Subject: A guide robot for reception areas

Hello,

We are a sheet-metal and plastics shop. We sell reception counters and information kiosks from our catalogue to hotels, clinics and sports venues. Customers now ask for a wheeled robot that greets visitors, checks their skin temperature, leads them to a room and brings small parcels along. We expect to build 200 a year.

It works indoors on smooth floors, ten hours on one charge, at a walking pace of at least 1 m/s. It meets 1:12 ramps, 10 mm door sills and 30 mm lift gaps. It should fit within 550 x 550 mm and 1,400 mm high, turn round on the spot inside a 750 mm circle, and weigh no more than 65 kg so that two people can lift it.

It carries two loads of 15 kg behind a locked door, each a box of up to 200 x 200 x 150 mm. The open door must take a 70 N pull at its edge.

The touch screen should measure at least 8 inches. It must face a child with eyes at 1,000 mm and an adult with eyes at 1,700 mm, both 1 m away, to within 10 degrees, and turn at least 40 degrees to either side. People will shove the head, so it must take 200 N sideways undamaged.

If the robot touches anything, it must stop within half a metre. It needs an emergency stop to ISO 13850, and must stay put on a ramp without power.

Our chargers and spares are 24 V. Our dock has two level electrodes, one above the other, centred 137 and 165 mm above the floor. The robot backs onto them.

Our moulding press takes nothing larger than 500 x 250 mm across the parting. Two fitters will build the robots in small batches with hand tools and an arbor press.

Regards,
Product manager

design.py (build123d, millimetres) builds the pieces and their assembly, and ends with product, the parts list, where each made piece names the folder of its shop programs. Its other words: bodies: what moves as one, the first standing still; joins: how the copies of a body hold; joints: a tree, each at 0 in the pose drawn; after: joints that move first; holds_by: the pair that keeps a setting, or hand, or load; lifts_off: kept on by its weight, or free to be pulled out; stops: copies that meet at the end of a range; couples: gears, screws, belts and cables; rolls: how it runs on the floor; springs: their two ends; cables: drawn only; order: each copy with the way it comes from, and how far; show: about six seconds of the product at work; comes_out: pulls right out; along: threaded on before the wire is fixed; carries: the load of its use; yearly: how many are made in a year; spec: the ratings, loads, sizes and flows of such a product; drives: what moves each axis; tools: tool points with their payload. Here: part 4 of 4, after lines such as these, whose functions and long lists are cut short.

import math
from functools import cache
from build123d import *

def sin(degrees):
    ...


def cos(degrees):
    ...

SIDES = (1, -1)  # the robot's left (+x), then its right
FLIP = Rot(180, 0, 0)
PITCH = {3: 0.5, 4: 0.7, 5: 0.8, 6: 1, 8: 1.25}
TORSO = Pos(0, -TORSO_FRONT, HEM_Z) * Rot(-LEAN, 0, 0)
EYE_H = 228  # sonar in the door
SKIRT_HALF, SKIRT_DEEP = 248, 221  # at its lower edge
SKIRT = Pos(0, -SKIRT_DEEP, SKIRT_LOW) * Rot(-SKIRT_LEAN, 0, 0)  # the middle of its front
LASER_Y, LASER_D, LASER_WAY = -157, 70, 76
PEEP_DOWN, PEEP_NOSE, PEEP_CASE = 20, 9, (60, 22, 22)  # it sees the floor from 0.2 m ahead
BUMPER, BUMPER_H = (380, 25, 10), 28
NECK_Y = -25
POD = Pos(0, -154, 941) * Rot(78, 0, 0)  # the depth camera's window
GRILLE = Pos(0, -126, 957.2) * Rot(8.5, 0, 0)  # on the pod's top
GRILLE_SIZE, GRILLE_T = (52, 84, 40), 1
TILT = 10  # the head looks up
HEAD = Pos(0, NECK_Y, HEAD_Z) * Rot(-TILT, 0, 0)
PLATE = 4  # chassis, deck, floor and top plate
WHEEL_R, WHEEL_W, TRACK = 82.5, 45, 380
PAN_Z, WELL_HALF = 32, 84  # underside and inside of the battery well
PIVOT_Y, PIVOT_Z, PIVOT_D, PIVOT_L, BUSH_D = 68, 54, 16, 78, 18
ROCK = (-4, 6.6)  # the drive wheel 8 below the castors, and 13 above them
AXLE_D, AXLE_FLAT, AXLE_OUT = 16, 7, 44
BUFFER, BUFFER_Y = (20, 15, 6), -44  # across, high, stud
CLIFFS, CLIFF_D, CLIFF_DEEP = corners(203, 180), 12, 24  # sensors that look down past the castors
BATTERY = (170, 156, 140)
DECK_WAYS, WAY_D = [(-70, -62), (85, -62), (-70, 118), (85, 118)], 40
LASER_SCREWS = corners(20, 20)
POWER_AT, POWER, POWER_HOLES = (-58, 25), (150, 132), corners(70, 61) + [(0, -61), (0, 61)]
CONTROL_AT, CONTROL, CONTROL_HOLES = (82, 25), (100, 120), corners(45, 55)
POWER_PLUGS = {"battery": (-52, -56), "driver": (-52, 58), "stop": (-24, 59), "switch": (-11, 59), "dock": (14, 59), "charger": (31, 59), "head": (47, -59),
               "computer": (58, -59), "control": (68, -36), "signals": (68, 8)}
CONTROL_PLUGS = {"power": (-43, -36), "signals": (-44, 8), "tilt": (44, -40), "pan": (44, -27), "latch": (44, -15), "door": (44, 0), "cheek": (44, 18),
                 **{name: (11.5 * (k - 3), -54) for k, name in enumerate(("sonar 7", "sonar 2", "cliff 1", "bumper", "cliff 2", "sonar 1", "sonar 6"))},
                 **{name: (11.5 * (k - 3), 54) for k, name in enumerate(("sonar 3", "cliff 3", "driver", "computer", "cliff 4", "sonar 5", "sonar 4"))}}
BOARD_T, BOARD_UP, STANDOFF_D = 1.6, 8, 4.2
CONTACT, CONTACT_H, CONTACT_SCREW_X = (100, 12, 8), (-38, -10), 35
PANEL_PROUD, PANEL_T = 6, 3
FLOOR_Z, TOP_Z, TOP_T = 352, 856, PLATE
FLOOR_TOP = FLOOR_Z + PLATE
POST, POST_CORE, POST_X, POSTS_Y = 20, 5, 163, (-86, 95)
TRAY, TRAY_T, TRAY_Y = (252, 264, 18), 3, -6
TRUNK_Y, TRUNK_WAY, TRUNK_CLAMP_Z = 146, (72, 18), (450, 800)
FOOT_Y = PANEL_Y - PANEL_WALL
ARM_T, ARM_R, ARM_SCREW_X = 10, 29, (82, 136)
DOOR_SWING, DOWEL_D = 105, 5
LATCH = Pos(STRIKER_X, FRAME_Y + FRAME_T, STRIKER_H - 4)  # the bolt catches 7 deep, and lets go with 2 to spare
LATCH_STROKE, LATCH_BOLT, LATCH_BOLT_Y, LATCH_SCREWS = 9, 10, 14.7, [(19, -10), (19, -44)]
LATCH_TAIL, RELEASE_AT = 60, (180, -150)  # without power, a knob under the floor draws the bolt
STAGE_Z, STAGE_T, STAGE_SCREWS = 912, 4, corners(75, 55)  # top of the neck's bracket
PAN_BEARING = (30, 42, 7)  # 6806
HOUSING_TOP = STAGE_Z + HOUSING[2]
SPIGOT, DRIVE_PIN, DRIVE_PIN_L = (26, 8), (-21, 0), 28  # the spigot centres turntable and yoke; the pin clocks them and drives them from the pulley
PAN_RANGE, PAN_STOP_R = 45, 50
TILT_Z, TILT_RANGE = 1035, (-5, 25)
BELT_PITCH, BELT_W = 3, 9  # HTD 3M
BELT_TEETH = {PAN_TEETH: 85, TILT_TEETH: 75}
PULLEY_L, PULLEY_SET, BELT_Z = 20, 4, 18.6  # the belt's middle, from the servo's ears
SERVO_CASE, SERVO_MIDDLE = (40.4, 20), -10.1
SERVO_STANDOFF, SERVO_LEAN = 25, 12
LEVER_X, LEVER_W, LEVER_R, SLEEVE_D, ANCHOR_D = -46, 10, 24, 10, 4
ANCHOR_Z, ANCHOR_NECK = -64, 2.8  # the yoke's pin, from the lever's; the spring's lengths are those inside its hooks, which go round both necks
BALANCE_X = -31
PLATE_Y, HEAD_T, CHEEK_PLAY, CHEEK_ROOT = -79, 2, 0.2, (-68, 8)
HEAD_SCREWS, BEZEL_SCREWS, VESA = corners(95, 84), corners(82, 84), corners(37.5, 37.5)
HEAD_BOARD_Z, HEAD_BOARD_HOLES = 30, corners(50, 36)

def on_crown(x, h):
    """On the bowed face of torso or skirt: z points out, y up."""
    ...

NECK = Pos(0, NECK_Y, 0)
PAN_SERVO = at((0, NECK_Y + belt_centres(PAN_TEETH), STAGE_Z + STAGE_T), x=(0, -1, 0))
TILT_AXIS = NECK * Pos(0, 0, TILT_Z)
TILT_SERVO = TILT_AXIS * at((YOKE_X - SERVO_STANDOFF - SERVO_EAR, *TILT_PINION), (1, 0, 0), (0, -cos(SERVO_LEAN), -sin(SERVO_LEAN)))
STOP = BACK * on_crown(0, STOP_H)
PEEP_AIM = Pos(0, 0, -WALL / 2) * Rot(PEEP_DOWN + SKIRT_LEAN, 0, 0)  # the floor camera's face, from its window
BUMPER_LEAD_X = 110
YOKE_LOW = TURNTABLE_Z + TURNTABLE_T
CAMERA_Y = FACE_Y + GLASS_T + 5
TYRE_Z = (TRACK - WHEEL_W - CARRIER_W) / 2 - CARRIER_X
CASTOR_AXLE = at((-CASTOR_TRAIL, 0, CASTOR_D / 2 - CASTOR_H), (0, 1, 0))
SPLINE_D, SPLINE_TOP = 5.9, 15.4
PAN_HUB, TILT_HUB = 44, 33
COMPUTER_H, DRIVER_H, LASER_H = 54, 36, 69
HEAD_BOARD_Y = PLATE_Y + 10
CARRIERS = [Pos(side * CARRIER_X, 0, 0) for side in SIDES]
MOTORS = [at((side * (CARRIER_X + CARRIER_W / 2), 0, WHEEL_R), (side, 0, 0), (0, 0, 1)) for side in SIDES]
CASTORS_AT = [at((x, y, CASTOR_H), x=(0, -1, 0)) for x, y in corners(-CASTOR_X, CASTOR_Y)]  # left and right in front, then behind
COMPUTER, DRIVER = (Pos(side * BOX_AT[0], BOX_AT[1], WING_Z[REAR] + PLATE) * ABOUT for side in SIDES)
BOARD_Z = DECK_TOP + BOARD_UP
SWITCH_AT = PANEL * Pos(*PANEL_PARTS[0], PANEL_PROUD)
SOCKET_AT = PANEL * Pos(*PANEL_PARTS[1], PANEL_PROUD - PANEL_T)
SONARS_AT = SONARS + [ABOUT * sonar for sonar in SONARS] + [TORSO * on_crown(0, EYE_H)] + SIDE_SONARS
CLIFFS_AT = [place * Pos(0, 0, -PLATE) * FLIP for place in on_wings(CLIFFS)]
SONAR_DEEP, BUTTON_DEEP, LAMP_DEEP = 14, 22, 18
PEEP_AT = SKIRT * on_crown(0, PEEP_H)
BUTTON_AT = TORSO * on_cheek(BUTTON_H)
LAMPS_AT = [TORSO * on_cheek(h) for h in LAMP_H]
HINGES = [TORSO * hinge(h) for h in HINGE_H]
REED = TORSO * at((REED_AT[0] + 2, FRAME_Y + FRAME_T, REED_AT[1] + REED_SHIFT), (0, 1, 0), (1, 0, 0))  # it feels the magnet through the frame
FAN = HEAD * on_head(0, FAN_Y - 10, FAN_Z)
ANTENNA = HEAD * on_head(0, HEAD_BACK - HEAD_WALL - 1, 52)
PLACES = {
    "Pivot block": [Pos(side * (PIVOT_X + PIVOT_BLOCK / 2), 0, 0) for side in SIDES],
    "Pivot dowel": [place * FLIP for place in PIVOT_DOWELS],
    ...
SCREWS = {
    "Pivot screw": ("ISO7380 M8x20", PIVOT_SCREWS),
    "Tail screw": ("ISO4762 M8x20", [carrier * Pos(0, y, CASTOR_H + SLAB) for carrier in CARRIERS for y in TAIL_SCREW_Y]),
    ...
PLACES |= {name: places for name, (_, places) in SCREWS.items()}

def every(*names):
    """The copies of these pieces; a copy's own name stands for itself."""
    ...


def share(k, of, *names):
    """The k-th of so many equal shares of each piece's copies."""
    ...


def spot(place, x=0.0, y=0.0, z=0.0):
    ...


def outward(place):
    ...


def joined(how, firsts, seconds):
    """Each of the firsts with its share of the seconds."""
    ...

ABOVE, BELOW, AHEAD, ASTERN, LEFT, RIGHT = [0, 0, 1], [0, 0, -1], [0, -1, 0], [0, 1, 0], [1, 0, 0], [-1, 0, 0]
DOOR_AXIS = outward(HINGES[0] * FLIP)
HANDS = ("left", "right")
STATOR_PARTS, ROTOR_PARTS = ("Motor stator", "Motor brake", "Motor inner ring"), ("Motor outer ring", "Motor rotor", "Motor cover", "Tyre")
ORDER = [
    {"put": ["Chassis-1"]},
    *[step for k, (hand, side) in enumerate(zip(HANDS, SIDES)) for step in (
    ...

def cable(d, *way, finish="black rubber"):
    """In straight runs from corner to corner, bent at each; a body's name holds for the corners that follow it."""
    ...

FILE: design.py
def plug(board, name, z):
    """Up from a socket of the power or the control board to the height z."""
    middle, plugs = (POWER_AT, POWER_PLUGS) if board == "power" else (CONTROL_AT, CONTROL_PLUGS)
    x, y = middle[0] + plugs[name][0], middle[1] + plugs[name][1]
    return [(x, y, BOARD_Z + BOARD_T), (x, y, z)]


def port(box, k, z):
    """Down from the height z into the k-th socket of the computer or the motor driver."""
    x, y, top = spot(box, 20 * (k - 3), 36, (COMPUTER_H if box is COMPUTER else DRIVER_H) + 6)
    return [(x, y, z), (x, y, top)]


def through_deck(k, x, y, high, low):
    return [(DECK_WAYS[k][0] + x, DECK_WAYS[k][1] + y, z) for z in (high, low)]


def lane(x, row, low, high):
    """Up through the floor, behind the liner."""
    return [(x, TRUNK_Y + 3.2 * row, z) for z in (low, high)]


def into(place, deep, lead):
    """Into the back of a unit that sits in a panel."""
    return [spot(place, z=-deep - lead), spot(place, z=-deep)]


def head_port(k, row, y):
    """Out of a socket of the head's computer as far as y."""
    return [spot(HEAD, 18 * (k - 2), reach, HEAD_BOARD_Z + 34 * row) for reach in (HEAD_BOARD_Y + BOARD_T + 6, y)]


def up_the_neck(x, y, z, k):
    """Through the hollow shaft, past the tilt servo and the tilt shaft, and in a loop to the head's computer."""
    side = 8 * k - 23
    return [(x, NECK_Y + y, z), (x, NECK_Y + y, STAGE_Z), "neck", (x, NECK_Y + y, YOKE_LOW + 7), (side, NECK_Y - 10, TILT_Z - 35), (side, NECK_Y - 10, TILT_Z + 8),
            (side, NECK_Y, TILT_Z + 55), "head", spot(HEAD, side, 35, 15), spot(HEAD, 18 * (k - 2), 5, 72), *head_port(k, 1, -35)[::-1]]


def beside_liner(side, x, z):
    """From the trunk round the rear post, and forward."""
    return [(side * x, TRUNK_Y + 3.2, z), (side * x, POSTS_Y[0] - 14, z)]


OVER_TOP, UNDER_STOP = TOP_Z + TOP_T + 14, TOP_Z + TOP_T + 7.5
SERVO_TAIL = SERVO_MIDDLE - SERVO_CASE[0] / 2
RED = "red plastic"
ARM_WAY = [spot(HINGES[0], ARM_R * cos(a), ARM_R * sin(a), ARM_T + 2) for a in (60, 20)]

# Rail     source                            feeds
# 24 V     battery, 30 A fuse, shunt         relays K1 and K2 in series -> motor driver (2 x 15 A peak) -> each hub motor by one cable: phases, brake 0.4 A, Hall sensors, encoder
# NECK     converter U4, 12 V 5 A, fused,    by the control board: pan servo (limited to 1.4 A), tilt servo (1 A), latch (1.7 A for a second); 4.1 A in all
#          behind both relays
# 12 V     converter U1, 5 A                 computer 1.3 A and its USB sensors 0.6 A; head computer with display, camera and fan 1.2 A, speakers 0.6 A; lamps; 3.8 A in all
# 5 V      converter U2, 2 A                 control board, seven sonars, four cliff sensors; 0.3 A in all
# charge   dock contacts or socket, 4 A      each through a diode, so that the bare contacts are dead; five hours to full
# stop     each contact of the stop button lies in one relay's coil. The stop button, the bump strip (pressed or cut) and the watchdog also clear two flip-flops on the
#          control board, which switch the coils off without the controller, until a reset is confirmed on the screen. Wheels, servos and latch then lose their supply,
#          the wheels' brakes close, and the computers stay on. K1 closes first, onto a precharge resistor; the volts behind each relay show a welded contact.
#          The control board also reads door sensor and door button, has a serial line to each servo, and talks CAN with computer and motor driver.
CABLES = [
    cable(7, *plug("power", "battery", 330), *through_deck(0, 0, -4, 330, 232), (-62, -55, 215), (-62, -55, PAN_Z + PLATE + BATTERY[2] + 10), finish=RED),
    cable(7, *plug("power", "driver", 330), *through_deck(2, -8, 8, 330, 250), *port(DRIVER, 3, 205), finish=RED),
    *[cable(7, *port(DRIVER, 3 - 3 * side, 222)[::-1], (side * 100, 70, 222), (side * 100, -20, 222), (side * 100, -30, 165), f"{hand} rocker", (side * 93, 0, WHEEL_R + 46), (side * 93, 0, WHEEL_R),
            spot(MOTORS[k], z=-AXLE_OUT)) for k, (hand, side) in enumerate(zip(HANDS, SIDES))],
    cable(4, *plug("power", "computer", 316), *through_deck(3, -12, 0, 316, 250), *port(COMPUTER, 6, 220), finish=RED),
    *[cable(5, *plug("power", ours, 320), *plug("control", theirs, 320)[::-1]) for ours, theirs in (("control", "power"), ("signals", "signals"))],
    cable(4, *plug("control", "computer", 310), *through_deck(3, 0, -12, 310, 250), *port(COMPUTER, 2, 220)),
    cable(4, *plug("control", "driver", 312), *through_deck(3, -8, -9, 312, 245), *port(DRIVER, 1, 240)),
    cable(4, (0, LASER_Y + LASER_D / 2, 292), (0, -98, 292), (150, -90, 292), (150, 118, 296), *through_deck(3, 12, 0, 296, 250), *port(COMPUTER, 1, 220)),
    cable(4, *into(PEEP_AT * PEEP_AIM, PEEP_NOSE + PEEP_CASE[2], 22)[::-1], (150, -130, 235), *port(COMPUTER, 0, 235)),
    cable(3, *plug("control", "bumper", 310), *through_deck(1, 0, -6, 310, 250), (BUMPER_LEAD_X, -205, 170), *into(SKIRT * on_crown(BUMPER_LEAD_X, BUMPER_H), 0, 13)),
    *[cable(3, *plug("control", f"sonar {k}", 304 + 2 * k), (x, y, 300 + k), *into(SONARS_AT[k - 1], SONAR_DEEP, 25))
      for k, x, y in ((1, 112, -105), (2, -60, -100), (3, -40, 150), (4, 120, 140), (6, 150, -58), (7, -140, -58))],
    *[cable(3, *plug("control", f"cliff {k + 1}", 318 + k), *through_deck(k, math.copysign(8, x), math.copysign(10, -x), 318 + k, 255), (0.7 * x, 0.85 * y, 245), *into(CLIFFS_AT[k], CLIFF_DEEP, 60))
      for k, (x, y) in enumerate(CLIFFS)],
    cable(3, *plug("power", "switch", 310), *through_deck(2, 2, -11, 310, 245), *into(SWITCH_AT, BUTTON_DEEP, 30)),
    cable(5, *plug("power", "charger", 322), *through_deck(2, 11, -3, 322, 235), *into(SOCKET_AT, 7.5, 35), finish=RED),
    *[cable(3, *plug("power", "dock", 312 + 4 * k), *through_deck(2, 1 + 5 * k, 12 - 3 * k, 312 + 4 * k, 235), (10 * k - 60, 200, 200),
            *into(contact * Pos(CONTACT_SCREW_X, 0, 0), PANEL_T + 2.2, 14), finish=finish)
      for k, (contact, finish) in enumerate(zip(PLACES["Charging contact"], ("black rubber", RED)))],

    cable(5, *plug("power", "stop", 332), *lane(-25, -1, 332, OVER_TOP + 14), (-40, 96, OVER_TOP + 14), *into(STOP, 47, 30), finish="yellow plastic"),
    cable(4, *plug("power", "head", 326), *lane(-15, -1, 326, OVER_TOP), *up_the_neck(-6, 1.5, OVER_TOP, 0), finish=RED),
    cable(5, *port(COMPUTER, 5, 218)[::-1], *through_deck(3, -7, 8, 328, 252)[::-1], *lane(-5, 1, 328, UNDER_STOP), *up_the_neck(-3, -4, UNDER_STOP, 1), finish="blue plastic"),
    cable(3, *plug("control", "tilt", 324), *lane(5, -1, 324, UNDER_STOP), (-1, NECK_Y + 5, UNDER_STOP), (-1, NECK_Y + 5, STAGE_Z), "neck", (-1, NECK_Y + 5, YOKE_LOW + 14),
          (3, NECK_Y + 35, YOKE_LOW + 16), spot(TILT_SERVO, -45, 0, -16.5), spot(TILT_SERVO, SERVO_TAIL, 0, -16.5)),
    cable(3, *plug("control", "pan", 327), *lane(15, -1, 327, OVER_TOP), (12, 112, OVER_TOP), spot(PAN_SERVO, -50, 0, -20), spot(PAN_SERVO, SERVO_TAIL, 0, -20)),
    cable(4, *port(COMPUTER, 3, 220)[::-1], *through_deck(3, 2, 12, 336, 250)[::-1], *lane(-15, 1, 336, OVER_TOP + 6), (-36, 60, OVER_TOP + 6), (-36, -80, OVER_TOP + 6), (0, -116, OVER_TOP + 14), *into(POD, 16, 22)),
    cable(3, *port(COMPUTER, 4, 220)[::-1], *through_deck(3, -1, 2, 334, 250)[::-1], *lane(25, -1, 334, OVER_TOP), (34, -80, OVER_TOP), spot(GRILLE, 12, 5, -80), spot(GRILLE, 12, 5, -GRILLE_T - 3)),

    cable(3, *plug("control", "latch", 338), *lane(25, 1, 338, 385), *beside_liner(1, 180, 385), *into(TORSO * LATCH * Pos(8, 22, 0), 54, 40)),
    cable(1, "latch bolt", *into(TORSO * LATCH * Pos(0, LATCH_BOLT_Y, 0), LATCH_TAIL, 20)[::-1], "base", (*RELEASE_AT, FLOOR_TOP + 20), (*RELEASE_AT, FLOOR_Z), finish="white cord"),
    cable(2, *plug("control", "door", 342), *lane(15, 1, 342, 395), *beside_liner(1, 186, 395), *into(REED * FLIP, 3, 25)),
    cable(4, *plug("control", "cheek", 330), *lane(5, 1, 330, 700), (181, TRUNK_Y + 3.2, 700), (181, POSTS_Y[0] - 24, 680), (162, POSTS_Y[0] - 24, 700), *into(BUTTON_AT, BUTTON_DEEP, 20)),
    *[cable(3, *into(a, deep, 11)[::-1], *into(b, LAMP_DEEP, 11)) for a, deep, b in zip([BUTTON_AT] + LAMPS_AT, [BUTTON_DEEP] + 3 * [LAMP_DEEP], LAMPS_AT)],
    cable(2.5, *plug("control", "sonar 5", 344), *lane(-25, 1, 344, 500), *beside_liner(-1, 186, 500), spot(HINGES[0], 4, 16, 70), "door", spot(HINGES[0], -6, 14, 36), spot(HINGES[0], -7, 25, ARM_T + 2), *ARM_WAY,
          spot(HINGES[0], ARM_R, -24, ARM_T + 2), spot(HINGES[0], 62, -24, ARM_T + 2), spot(TORSO, -40, 21, EYE_H), spot(TORSO, 0, FOOT_Y - 1.3, EYE_H), spot(SONARS_AT[4], z=-SONAR_DEEP)),

    cable(2, "head", *head_port(2, -1, -52), spot(HEAD, 0, -52, -32), spot(HEAD, 0, PLATE_Y, -32)),
    cable(2, "head", *head_port(2, 1, -50), spot(HEAD, 0, -50, 84), spot(HEAD, 0, CAMERA_Y + 2 + BOARD_T, 86)),
    cable(2, "head", *head_port(3, 1, 45), spot(FAN, 0, -30, 5), spot(FAN, 0, -15, 5), finish=RED),
    cable(1.5, "head", *head_port(4, 1, 50), *into(ANTENNA * Pos(18, 0, 0), 0, 14)),
    *[cable(2, "head", *head_port(2 + 2 * side, -1, -51), spot(HEAD, side * 36, -51, 36), spot(HEAD, side * 92, -30, 36), *into(speaker, 5.5, 20)) for side, speaker in zip(SIDES, PLACES["Speaker"])],
]


def made(folder, material, finish, **more):
    return {"folder": folder, "material": material, "finish": finish, **more}


def bought(name, material, finish, grams, *threads, **more):
    return {"bought": name, "material": material, "finish": finish, "grams": grams, **({"threads": list(threads)} if threads else {}), **more}


def thread(d, start, end, pitch=None, male=False):
    return {"male": male, "d": d, "pitch": pitch or PITCH[d], "from": list(start), "to": list(end)}


def barrel(d, pitch, length):
    return thread(d, (0, 0, 0), (0, 0, -length), pitch, True)


def nut_thread(d, pitch, high):
    return thread(d, (0, 0, 0), (0, 0, high), pitch)


STEEL, ALU, ALU_SHEET = "mild steel S235", "aluminium 6061-T6", "aluminium 5052-H32"
WHITE, BLACK, MATT = "#f1eff0 paint", "#0d0d10 plastic", "#1c1c1f paint"
HUB_MOTOR = "brushless hub motor 165 mm, 24 V 150 W, 5 N m, with spring-applied 4 N m brake, Hall sensors, 1024-line encoder and polyurethane tyre"
CASTOR = "twin-wheel swivel castor, top plate 60 x 60, 75 x 44 polyurethane, 100 high, offset 18, 75 kg"
SERVO = "serial bus servo 12 V 2 A, 40 x 20 case, metal gears 250:1, magnetic encoder, 0.9 N m rated, 3.2 N m at stall, with a stored current limit and feedback of angle and current"
LATCH_UNIT = "solenoid latch 12 V 1.7 A, sprung bolt 10 x 10 with a tail for a release cord, stroke 9"
CLIFF = "infrared cliff sensor M12 x 1, 5 V 20 mA, 20 to 300 mm"
STOP_UNIT = "one-piece emergency stop switch M22, head 40, twist release, two NC contacts 24 V 3 A"
SONAR, LAMP = "ultrasonic sensor M16, 5 V 15 mA, 0.2 to 2 m", "LED indicator M8 x 0.75, smoked lens, 12 V 15 mA"
BUTTON, SWITCH = "short push button M16 x 1, momentary, 24 V 2 A", "short push switch M16 x 1, latching, 24 V 5 A"
SOCKET = "charging socket M16 x 1, three pins, 7 A"
PAN_RINGS, TILT_RINGS = "ball bearing 6806-2RS, 30 x 42 x 7", "flanged ball bearing F608-2RS, 8 x 22 x 7"
BELT = "timing belt round-tooth 3 mm, 9 wide, endless, {} long, {} teeth"

PIECES = {
    "Chassis": made("chassis", STEEL, MATT),
    "Pivot block": made("pivot_block", ALU, "aluminium"),
    "Pivot pin": made("pivot_pin", "hardened shaft steel", "steel"),
    "Carrier": made("carrier", ALU, "aluminium"),
    "Axle cap": made("axle_cap", STEEL, "zinc steel"),
    "Rocker tail": made("rocker_tail", STEEL, "zinc steel"),
    "Castor pad": made("castor_pad", STEEL, "zinc steel"),
    "Battery strap": made("battery_strap", STEEL, "zinc steel"),
    "Front spacer": made("front_spacer", ALU, "aluminium"),
    "Rear spacer": made("rear_spacer", ALU, "aluminium"),
    "Deck": made("deck", ALU_SHEET, "aluminium"),
    "Power board": made("power_board", "FR4", "green"),
    "Control board": made("control_board", "FR4", "green"),
    "Pillar": made("pillar", "free-cutting steel 11SMnPb30", "blackened steel"),
    "Front skirt": made("front_skirt", "ABS", MATT),
    "Rear skirt": made("rear_skirt", "ABS", MATT),
    "Camera holder": made("camera_holder", "PA12", "white plastic"),
    "Service panel": made("service_panel", "PA12", MATT),
    "Charging contact": made("charging_contact", "brass C360", "nickel"),
    "Floor plate": made("floor_plate", STEEL, MATT),
    "Release guard": made("release_guard", "PA12", MATT),
    "Lid seal": made("lid_seal", "rubber EPDM", "black rubber"),
    "Bay lid": made("bay_lid", ALU_SHEET, "aluminium"),
    "Top plate": made("top_plate", ALU_SHEET, "aluminium"),
    "Frame post": made("frame_post", "aluminium 6063-T6", "aluminium"),
    "Side rail": made("side_rail", STEEL, "zinc steel"),
    "Liner": made("liner", "ABS", "light grey plastic"),
    "Shelf": made("shelf", ALU_SHEET, "aluminium"),
    "Tray guide": made("tray_guide", "aluminium 6063-T6", "aluminium"),
    "Tray": made("tray", "ABS", "light grey plastic"),
    "Door frame": made("door_frame", ALU_SHEET, "light grey paint"),
    "Door gasket": made("door_gasket", "foam", "dark grey foam"),
    "Hinge lug": made("hinge_lug", ALU, "aluminium"),
    "Hinge arm": made("hinge_arm", ALU, "aluminium"),
    "Hinge spring": made("hinge_spring", "spring steel", "steel"),
    "Striker": made("striker", "stainless steel 304", "stainless steel"),
    "Door panel": made("door_panel", "ABS", "light grey plastic"),
    "Door skin": made("door_skin", "ABS", WHITE),
    "Front shell": made("front_shell", "ABS", WHITE),
    "Rear shell": made("rear_shell", "ABS", WHITE),
    "Shell block": made("shell_block", "PA12", "white plastic"),
    "Side strip": made("side_strip", "ABS", BLACK),
    "Collar": made("collar", "PA12", WHITE),
    "Collar window": made("collar_window", "acrylic", "#17120f plastic"),
    "Grille": made("grille", ALU_SHEET, "#4a4a52 paint"),
    "Neck stage": made("neck_stage", STEEL, "zinc steel"),
    "Servo slide": made("servo_slide", STEEL, "zinc steel"),
    "Neck housing": made("neck_housing", ALU, "aluminium"),
    "Neck shaft": made("neck_shaft", ALU, "aluminium"),
    "Turntable": made("turntable", ALU_SHEET, WHITE),
    "Yoke": made("yoke", STEEL, "zinc steel"),
    "Tilt lever": made("tilt_lever", STEEL, "zinc steel"),
    "Balance spring": made("balance_spring", "spring steel", "steel"),
    "Tilt shaft": made("tilt_shaft", "tool steel O1", "steel"),
    "Tilt hub": made("tilt_hub", ALU, "aluminium"),
    "Neck shroud": made("neck_shroud", "PC-ABS", WHITE),
    "Head frame": made("head_frame", ALU_SHEET, "aluminium"),
    "Throat": made("throat", "PA12", WHITE),
    "Screen seal": made("screen_seal", "foam", "black foam"),
    "Head shell": made("head_shell", "PC-ABS", WHITE),
    "Bezel": made("bezel", "PC-ABS", BLACK),
    "Ear": made("ear", "PA12", WHITE),

    "Pivot dowel": {"bought": "ISO2338 5x14"},
    "Pivot bush": bought("flanged plain bush 16 x 18 x 12, flange 24, plastic", "filled pa6 with solid lubricant", "dark grey plastic", 1.2),
    "Pivot circlip": bought("shaft circlip DIN 471 16 x 1, groove 15.2 x 1.1", "spring steel", "blackened spring steel", 0.8, flexible=True),
    "Buffer": bought("rubber bump stop 20 x 15 with M6 stud", "rubber", "black rubber", 9, barrel(6, 1, BUFFER[2])),
    "Motor stator": bought(HUB_MOTOR, "steel", "copper", 1300),
    "Motor brake": bought(HUB_MOTOR, "steel", "zinc steel", 400),
    "Motor inner ring": bought(HUB_MOTOR, "bearing steel", "steel", 14),
    "Motor outer ring": bought(HUB_MOTOR, "bearing steel", "steel", 25),
    "Motor rotor": bought(HUB_MOTOR, "steel", "aluminium", 950),
    "Motor cover": bought(HUB_MOTOR, "aluminium", "aluminium", 140),
    "Tyre": bought(HUB_MOTOR, "polyurethane rubber", "black rubber", 360),
    "Castor plate": bought(CASTOR, "zinc steel", "zinc steel", 100),
    "Castor fork": bought(CASTOR, "aluminium", "aluminium", 90),
    "Castor wheel": bought(CASTOR, "polyurethane rubber", "dark grey", 180),
    "Cliff sensor": bought(CLIFF, "PBT", "black plastic", 6, barrel(CLIFF_D, 1, CLIFF_DEEP)),
    "Cliff sensor nut": bought(CLIFF, "PBT", "black plastic", 1, nut_thread(CLIFF_D, 1, 4)),
    "Battery pad": bought("self-adhesive sponge rubber pad 120 x 30 x 6", "rubber EPDM", "black rubber", 4),
    "Battery": bought("lithium iron phosphate battery 24 V 20 Ah, with protection board and thermistor", "ABS", "#2456a6 plastic", 5400),
    "Computer": bought("fanless navigation computer 12 V 15 W, with inertial unit, Wi-Fi and CAN", "aluminium", "dark grey paint", 900),
    "Motor driver": bought("two-channel brushless servo driver 24 V, 15 A peak a channel, CAN, two brake outputs, braking resistor", "aluminium", "blue paint", 550),
    "Board standoff": {"bought": "STANDOFF M3x12"},
    "Deck grommet": bought("rubber grommet for a 40 mm hole, 40 x 32, 4 mm panel", "rubber", "black rubber", 7, flexible=True),

    "Laser scanner": bought("laser scanner 5 V 2 W, 360 degrees, 0.1 to 20 m", "PC", "#0d0d10 plastic", 190, *[thread(3, (x, y, 0), (x, y, 6)) for x, y in LASER_SCREWS]),
    "Sonar": bought(SONAR, "PBT", "#141416 plastic", 8, barrel(16, 1, SONAR_DEEP)),
    "Sonar nut": bought(SONAR, "PBT", "black plastic", 1, nut_thread(16, 1, 3)),
    "Floor camera": bought("stereo camera module 5 V 1.5 W, USB", "PC", "#0d0d10 plastic", 35),
    "Bump strip": bought(f"safety switch edge 25 x 10, self-adhesive, {BUMPER[0]} long, 8.2 kilohm end resistor", "rubber EPDM", "black rubber", 70),
    "Panel nut": {"bought": "ISO10511 M4"},
    "Power switch": bought(SWITCH, "stainless steel 304", "stainless steel", 16, barrel(16, 1, BUTTON_DEEP)),
    "Power switch nut": bought(SWITCH, "nickel brass", "nickel", 2.4, nut_thread(16, 1, 3)),
    "Charge socket": bought(SOCKET, "zinc alloy, nickel plated", "nickel", 12, thread(16, (0, 0, 0), (0, 0, 11.5), 1, True)),
    "Charge socket nut": bought(SOCKET, "nickel brass", "nickel", 2, nut_thread(16, 1, 3)),
    "Slot nut": bought("T-slot nut for 20 x 20 profile, slot 6, M4, with sprung ball", "mild steel", "zinc steel", 2.4, thread(4, (0, 0, 0.9), (0, 0, -3.4))),
    "Trunk grommet": bought("oblong rubber grommet for a 72 x 18 slot, 4 mm panel", "rubber", "black rubber", 2, flexible=True),
    "Trunk clamp": bought("self-adhesive cable clamp for a bundle of 57 x 12", "pa6", "black plastic", 5),
    "Hinge bush": bought("flanged plain bush 6 x 8 x 4, flange 12, plastic", "filled pa6 with solid lubricant", "dark grey plastic", 0.2),
    "Hinge washer": bought("shim ring 6 x 12 x 1, steel, DIN 988", "steel strip, cold rolled", "steel", 0.7),
    "Hinge pin": bought("shoulder screw 6 x 30, M5, ISO 7379, 12.9", "alloy steel 12.9", "blackened steel", 10.4, thread(5, (0, 0, -2.4), (0, 0, -9.5), male=True)),
    "Door stop pin": bought("hardened dowel pin 5 m6 x 20, steel, ISO 8734", "hardened steel, 60 HRC", "ground steel", 3.1),
    "Latch case": bought(LATCH_UNIT, "zinc steel", "zinc steel", 110),
    "Latch bolt": bought(LATCH_UNIT, "steel", "nickel", 40),
    "Release knob": bought("cord end knob 12 x 5", "pa6", "black plastic", 0.5),
    "Door buffer": {"bought": "FOOT 10x3"},
    "Door sensor": bought("flat reed switch 23 x 14 x 3, self-adhesive, 0.5 A", "ABS", "black plastic", 2),
    "Magnet": {"bought": "MAGNET 10x4"},
    "Door button": bought(BUTTON, "aluminium, black anodised", "#1c1c1f paint", 12, barrel(16, 1, BUTTON_DEEP)),
    "Door button nut": bought(BUTTON, "nickel brass", "nickel", 2.4, nut_thread(16, 1, 3)),
    "Lamp": bought(LAMP, "brass, black chrome", "#1c1c1f paint", 4.5, barrel(8, 0.75, LAMP_DEEP)),
    "Lamp nut": bought(LAMP, "nickel brass", "nickel", 1, nut_thread(8, 0.75, 3)),
    "Stop button": bought(STOP_UNIT, "pa6", "yellow plastic", 42, barrel(22, 1.5, 14)),
    "Stop button head": bought(STOP_UNIT, "pa6", "red plastic", 14),
    "Stop button nut": bought(STOP_UNIT, "pa6", "grey plastic", 4, nut_thread(22, 1.5, 6)),
    "Depth camera": bought("depth camera module 5 V 2 W, USB", "aluminium", "black paint", 30, *[thread(3, (side * 20, 0, 0), (side * 20, 0, 7)) for side in SIDES]),
    "Microphone": bought("microphone array module 5 V 0.3 W, USB", "FR4", "black plastic", 4),
    "Pan inner ring": bought(PAN_RINGS, "bearing steel", "steel", 10),
    "Pan outer ring": bought(PAN_RINGS, "bearing steel", "steel", 15),
    "Circlip": bought("shaft circlip DIN 471 30 x 1.5, groove 28.6 x 1.6", "spring steel", "blackened spring steel", 3.2, flexible=True),
    "Servo case": bought(SERVO, "aluminium", "black paint", 68),
    "Servo output": bought(SERVO, "steel", "steel", 2.5, thread(3, (0, 0, SPLINE_TOP), (0, 0, SPLINE_TOP - 6))),
    "Pan pinion": bought("timing pulley HTD 3M, 30 teeth, 9 mm belt, 25-tooth servo spline", "aluminium 6061", "aluminium", 20),
    "Tilt pinion": bought("timing pulley HTD 3M, 20 teeth, 9 mm belt, 25-tooth servo spline", "aluminium 6061", "aluminium", 8),
    "Pan pulley": bought("timing pulley HTD 3M, 60 teeth, 9 mm belt, bore 30, with a hole for a drive pin", "aluminium 6061", "aluminium", 76, thread(4, (PAN_HUB / 2, 0, PULLEY_SET), (PAN_BEARING[0] / 2, 0, PULLEY_SET))),
    "Tilt pulley": bought("timing pulley HTD 3M, 60 teeth, 9 mm belt, bore 8, hub cross-drilled 3", "aluminium 6061", "aluminium", 100),
    **{name: bought(BELT.format(BELT_PITCH * teeth, teeth), "rubber", "black rubber", 5, flexible=True) for name, teeth in zip(("Pan belt", "Tilt belt"), BELT_TEETH.values())},
    "Drive pin": {"bought": f"ISO2338 5x{DRIVE_PIN_L}"},
    "Tilt stop pin": {"bought": "ISO2338 5x16"},
    "Tilt stop sleeve": bought("rubber sleeve 4.6 x 10 x 11, 70 Shore A", "rubber", "black rubber", 0.9),
    "Hub pin": bought("slotted spring pin ISO 8752 3 x 16, heavy duty, 6.32 kN", "spring steel", "oiled spring steel", 0.5, flexible=True),
    "Pulley pin": bought("slotted spring pin ISO 8752 3 x 30, heavy duty, 6.32 kN", "spring steel", "oiled spring steel", 1, flexible=True),
    "Lever anchor": bought("grooved pin with neck 4 x 18, DIN 1469", "steel", "zinc steel", 1.7),
    "Yoke anchor": bought("grooved pin with neck 4 x 25, DIN 1469", "steel", "zinc steel", 2.4),
    "Pan stop pin": {"bought": "ISO2338 5x10"},
    "Servo standoff": bought("hexagon standoff M3 x 25, female-female, 5.5 across flats, brass", "brass", "brass", 4.8,
                             thread(3, (0, 0, 0), (0, 0, 8)), thread(3, (0, 0, SERVO_STANDOFF), (0, 0, SERVO_STANDOFF - 8))),
    "Tilt inner ring": bought(TILT_RINGS, "bearing steel", "steel", 4),
    "Tilt outer ring": bought(TILT_RINGS, "bearing steel", "steel", 9),
    "Head standoff": {"bought": "STANDOFF M3x10"},
    "Display": bought("touch display 9.6 inch, 1280 x 800, 12 V 5 W, VESA 75", "glass", "#bfe2f5 plastic", 420, *[thread(4, (x, PLATE_Y, z), (x, PLATE_Y - 6, z)) for x, z in VESA]),
    "Head computer": bought("single-board computer 12 V 6 W, with heat sink, amplifier and Ethernet", "FR4", "green", 95),
    "Face glass": bought("toughened cover glass 2 mm, black, cut to outline", "glass", "#07070a plastic", 110),
    "Face camera": bought("colour and thermal camera module 5 V 1 W", "FR4", "#23262e plastic", 9),
    "Fan": bought("brushless fan 30 x 10, 5 V 0.7 W", "pbt, glass-filled", "black plastic", 9),
    "Antenna": bought("self-adhesive Wi-Fi antenna 45 x 12", "FR4", "black plastic", 1),
    "Speaker": bought("flat speaker 40 mm, 4 ohm 3 W", "zinc steel", "zinc steel", 11),
    **{name: {"bought": size} for name, (size, _) in SCREWS.items()},
}
for name in ("Skirt screw", "Panel screw", "Strip screw"):
    PIECES[name]["finish"] = "blackened steel"

TRAYS = ("lower tray", "upper tray")

product = {
    "name": "Reception and guide robot",
    "yearly": 200,
    "pieces": PIECES,
    "bodies": {
        "base": ["Chassis-1"],
        **{f"{hand} rocker": share(k, 2, "Carrier", "Pivot bush", "Buffer", "Axle cap", "Cap screw", "Rocker tail", "Tail screw", *STATOR_PARTS) + share(k + 2, 4, "Castor plate", "Castor screw")
           for k, hand in enumerate(HANDS)},
        **{f"{hand} wheel": share(k, 2, *ROTOR_PARTS) for k, hand in enumerate(HANDS)},
        **{f"castor {k + 1}": share(k, 4, "Castor fork") for k in range(4)},
        **{f"castor wheel {k + 1}": share(k, 4, "Castor wheel") for k in range(4)},
        "door": every("Door skin", "Door panel", "Hinge arm", "Hinge bush", "Door stop pin", "Striker", "Door screw", "Magnet", "Sonar-5", "Sonar nut-5"),
        "latch bolt": every("Latch bolt"),
        **{name: share(k, 2, "Tray") for k, name in enumerate(TRAYS)},
        "pan pinion": every("Servo output-1", "Pan pinion", "Pinion screw-1"),
        "neck": every("Neck shaft", "Pan inner ring", "Pan pulley", "Pan set screw", "Drive pin", "Circlip", "Turntable", "Turntable screw", "Pan stop pin", "Yoke", "Servo case-2",
                      "Servo standoff", "Tilt servo screw", "Standoff screw", "Tilt outer ring", "Tilt belt", "Tilt stop pin", "Tilt stop sleeve", "Yoke anchor", "Balance spring",
                      "Neck shroud", "Shroud screw"),
        "tilt pinion": every("Servo output-2", "Tilt pinion", "Pinion screw-2"),
        "head": every("Tilt shaft", "Tilt inner ring", "Tilt pulley", "Pulley pin", "Tilt hub", "Hub pin", "Tilt lever", "Lever anchor", "Head frame", "Cheek screw", "Throat", "Throat screw",
                      "Head standoff", "Display", "Display screw", "Screen seal", "Head computer", "Head board screw", "Bezel", "Bezel screw", "Face glass", "Face camera", "Face camera screw",
                      "Head shell", "Head screw", "Fan", "Fan screw", "Antenna", "Ear", "Speaker"),
    },
    "joins": [
        *joined("press", ["Pivot bush"], ["Carrier"]), *joined("press", ["Pivot pin"], ["Pivot block"]), *joined("press", ["Pivot dowel"], ["Pivot block"]),
        *joined("press", ["Board standoff"], ["Deck"]), *joined("press", ["Head standoff"], ["Head frame"]),
        *joined("press", ["Hinge bush"], ["Hinge arm"]), *joined("press", ["Door stop pin"], ["Hinge arm"]), *joined("press", ["Pan stop pin"], ["Turntable"]),
        *joined("press", ["Pan outer ring"], ["Neck housing"]), *joined("press", ["Pan inner ring"], ["Neck shaft"]),
        *joined("press", ["Tilt outer ring"], ["Yoke"]), *joined("press", ["Tilt inner ring"], ["Tilt shaft"]),  # the shaft is a push fit, and the hubs hold the rings
        ["Drive pin-1", "Neck shaft-1", "press"], *joined("press", ["Tilt stop pin", "Yoke anchor"], ["Yoke"]), *joined("press", ["Tilt stop sleeve"], ["Tilt stop pin"]),
        ["Lever anchor-1", "Tilt lever-1", "press"], *joined("press", ["Hub pin", "Pulley pin"], ["Tilt shaft"]),
        *joined("press", ["Hub pin", "Pulley pin"], ["Tilt hub-2", "Tilt lever", "Tilt hub-1", "Tilt pulley"]),
        *joined("glue", ["Battery pad-1", "Battery pad-2"], ["Chassis"]), ["Battery pad-3", "Battery strap-1", "glue"], *joined("glue", ["Trunk clamp"], ["Liner"]),
        *joined("glue", ["Camera holder", "Bump strip"], ["Front skirt"]), ["Floor camera-1", "Camera holder-1", "glue"], *joined("glue", ["Shell block"], ["Front shell", "Rear shell"]),
        *joined("glue", ["Door gasket", "Door sensor", "Door buffer"], ["Door frame"]), *joined("glue", ["Door skin", "Magnet"], ["Door panel"]),
        *joined("glue", ["Collar window", "Grille"], ["Collar"]), ["Microphone-1", "Grille-1", "glue"], ["Screen seal-1", "Display-1", "glue"],
        ["Face glass-1", "Bezel-1", "glue"], ["Antenna-1", "Head shell-1", "glue"], *joined("glue", ["Speaker"], ["Ear"]), *joined("snap", ["Ear"], ["Head shell"]),
    ],
    "joints": [
        *[{"name": f"{hand} suspension", "type": "hinge", "on": "base", "moves": f"{hand} rocker", "at": spot(CARRIERS[k], y=PIVOT_Y, z=PIVOT_Z), "axis": RIGHT, "range": list(ROCK),
           "holds_by": "load"} for k, hand in enumerate(HANDS)],
        *[{"name": f"{hand} wheel", "type": "hinge", "on": f"{hand} rocker", "moves": f"{hand} wheel", "at": spot(MOTORS[k], z=TYRE_Z + WHEEL_W / 2), "axis": LEFT} for k, hand in enumerate(HANDS)],
        *[{"name": f"swivel {k + 1}", "type": "hinge", "on": on, "moves": f"castor {k + 1}", "at": spot(CASTORS_AT[k]), "axis": ABOVE}
          for k, on in enumerate(("base", "base", "left rocker", "right rocker"))],
        *[{"name": f"castor wheel {k + 1}", "type": "hinge", "on": f"castor {k + 1}", "moves": f"castor wheel {k + 1}", "at": spot(place * CASTOR_AXLE), "axis": LEFT} for k, place in enumerate(CASTORS_AT)],
        {"name": "latch", "type": "slide", "on": "base", "moves": "latch bolt", "at": spot(TORSO * LATCH, y=LATCH_BOLT_Y), "axis": outward(TORSO * FLIP), "range": [0, LATCH_STROKE],
         "holds_by": ["Latch case-1", "Latch bolt-1"]},  # no brake: a spring inside the unit throws the bolt
        {"name": "door", "type": "hinge", "on": "base", "moves": "door", "at": spot(HINGES[0]), "axis": DOOR_AXIS, "range": [0, DOOR_SWING], "after": {"latch": LATCH_STROKE},
         "holds_by": ["Hinge washer-1", "Hinge bush-2"]},
        *[{"name": name, "type": "slide", "on": "base", "moves": name, "at": spot(tray), "axis": AHEAD, "range": [0, TRAY[1] // 2], "after": {"latch": LATCH_STROKE, "door": DOOR_SWING},
           "comes_out": True, "lifts_off": True} for name, tray in zip(TRAYS, PLACES["Tray"])],
        {"name": "pan", "type": "hinge", "on": "base", "moves": "neck", "at": spot(NECK, z=HOUSING_TOP), "axis": ABOVE, "range": [-PAN_RANGE, PAN_RANGE]},
        {"name": "pan pinion", "type": "hinge", "on": "base", "moves": "pan pinion", "at": spot(PAN_SERVO), "axis": ABOVE},
        {"name": "tilt", "type": "hinge", "on": "neck", "moves": "head", "at": spot(TILT_AXIS), "axis": RIGHT, "range": [end - TILT for end in TILT_RANGE]},
        {"name": "tilt pinion", "type": "hinge", "on": "neck", "moves": "tilt pinion", "at": spot(TILT_SERVO), "axis": RIGHT},
    ],
    "stops": [
        *[{"joint": f"{hand} suspension", "at": ROCK[1], "between": share(2 * k, 4, "Buffer") + share(k, 2, "Castor pad")} for k, hand in enumerate(HANDS)],
        *[{"joint": f"{hand} suspension", "at": ROCK[0], "between": share(2 * k + 1, 4, "Buffer") + ["Chassis-1"]} for k, hand in enumerate(HANDS)],
        *[{"joint": "tilt", "at": end - TILT, "between": ["Tilt lever-1", sleeve]} for end, sleeve in zip(TILT_RANGE, every("Tilt stop sleeve"))],
        *[{"joint": "door", "at": DOOR_SWING, "between": [pin, "Door frame-1"]} for pin in every("Door stop pin")],
    ],
    "couples": [
        {"follows": "pan pinion", "drive": "pan", "between": ["Pan pinion-1", "Pan pulley-1"], "belt": "Pan belt-1"},
        {"follows": "tilt pinion", "drive": "tilt", "between": ["Tilt pinion-1", "Tilt pulley-1"], "belt": "Tilt belt-1"},
    ],
    "springs": [{"copy": "Balance spring-1", "from": ["neck", spot(TILT_AXIS, BALANCE_X, LEVER_R, ANCHOR_Z - ANCHOR_NECK / 2)], "to": ["head", spot(TILT_AXIS, BALANCE_X, LEVER_R, ANCHOR_NECK / 2)]}],
    "rolls": {"along": AHEAD, "wheels": [*[[f"{hand} wheel", f"Tyre-{k + 1}"] for k, hand in enumerate(HANDS)], *[[f"castor wheel {k + 1}", f"Castor wheel-{k + 1}"] for k in range(4)]]},
    "drives": [
        # The driver caps the speed at 1 m/s and ramps it at 1 m/s2 at most; the peak is for sills and ramps. Laden, a 1:12 ramp asks 3 N m of each brake.
        *[{"joint": f"{hand} wheel", "by": share(k, 2, "Motor stator", "Motor rotor"), "rated": 5, "peak": 12, "speed": 840, "brake": True} for k, hand in enumerate(HANDS)],
        # The servos' current limits, 1.4 A and 0.95 A, set both peaks: 157 N in the belts. A head that is forced turns them back; each start checks their zero against the stops.
        {"joint": "pan", "by": ["Servo case-1", "Servo output-1"], "rated": 1.5, "peak": 4.5, "speed": 60},
        {"joint": "tilt", "by": ["Servo case-2", "Servo output-2"], "rated": 2.5, "peak": 4.5, "speed": 45},
        {"joint": "latch", "by": ["Latch case-1", "Latch bolt-1"], "rated": 8, "peak": 12, "speed": 100},
    ],
    "tools": [{"on": f"Tray-{k + 1}", "at": spot(tray, z=TRAY_T), "payload_kg": 15} for k, tray in enumerate(PLACES["Tray"])],
    "carries": [{"on": [tray], "newtons": 150} for tray in every("Tray")],
    "cables": CABLES,
    "order": ORDER,
    "show": [
        {"move": {"roll": 500}, "seconds": 1.3},
        {"move": {"pan": 40, "tilt": 12}, "seconds": 0.7},
        {"move": {"pan": -40}, "seconds": 1.3},
        {"move": {"pan": 0, "tilt": -14, "latch": LATCH_STROKE}, "seconds": 0.7},
        {"move": {"door": DOOR_SWING}, "seconds": 0.8},
        {"move": {"upper tray": 120}, "seconds": 0.5},
        {"move": {"upper tray": 0}, "seconds": 0.5},
        {"move": {"door": 0, "tilt": 0}, "seconds": 0.8},
        {"move": {"latch": 0}, "seconds": 0.2},
    ],
    "spec": {"size": [2 * SKIRT_HALF, None, 1250], "grams": 55000, "volts": 24, "watts": 45, "run_hours": 10,
             "loads": [{"joint": "door", "newton_metres": 29},  # 70 N on the open door's edge; more turns the whole robot
                       {"on": "Tilt shaft-1", "newtons": 200, "way": LEFT}]},  # a shove on the head
}
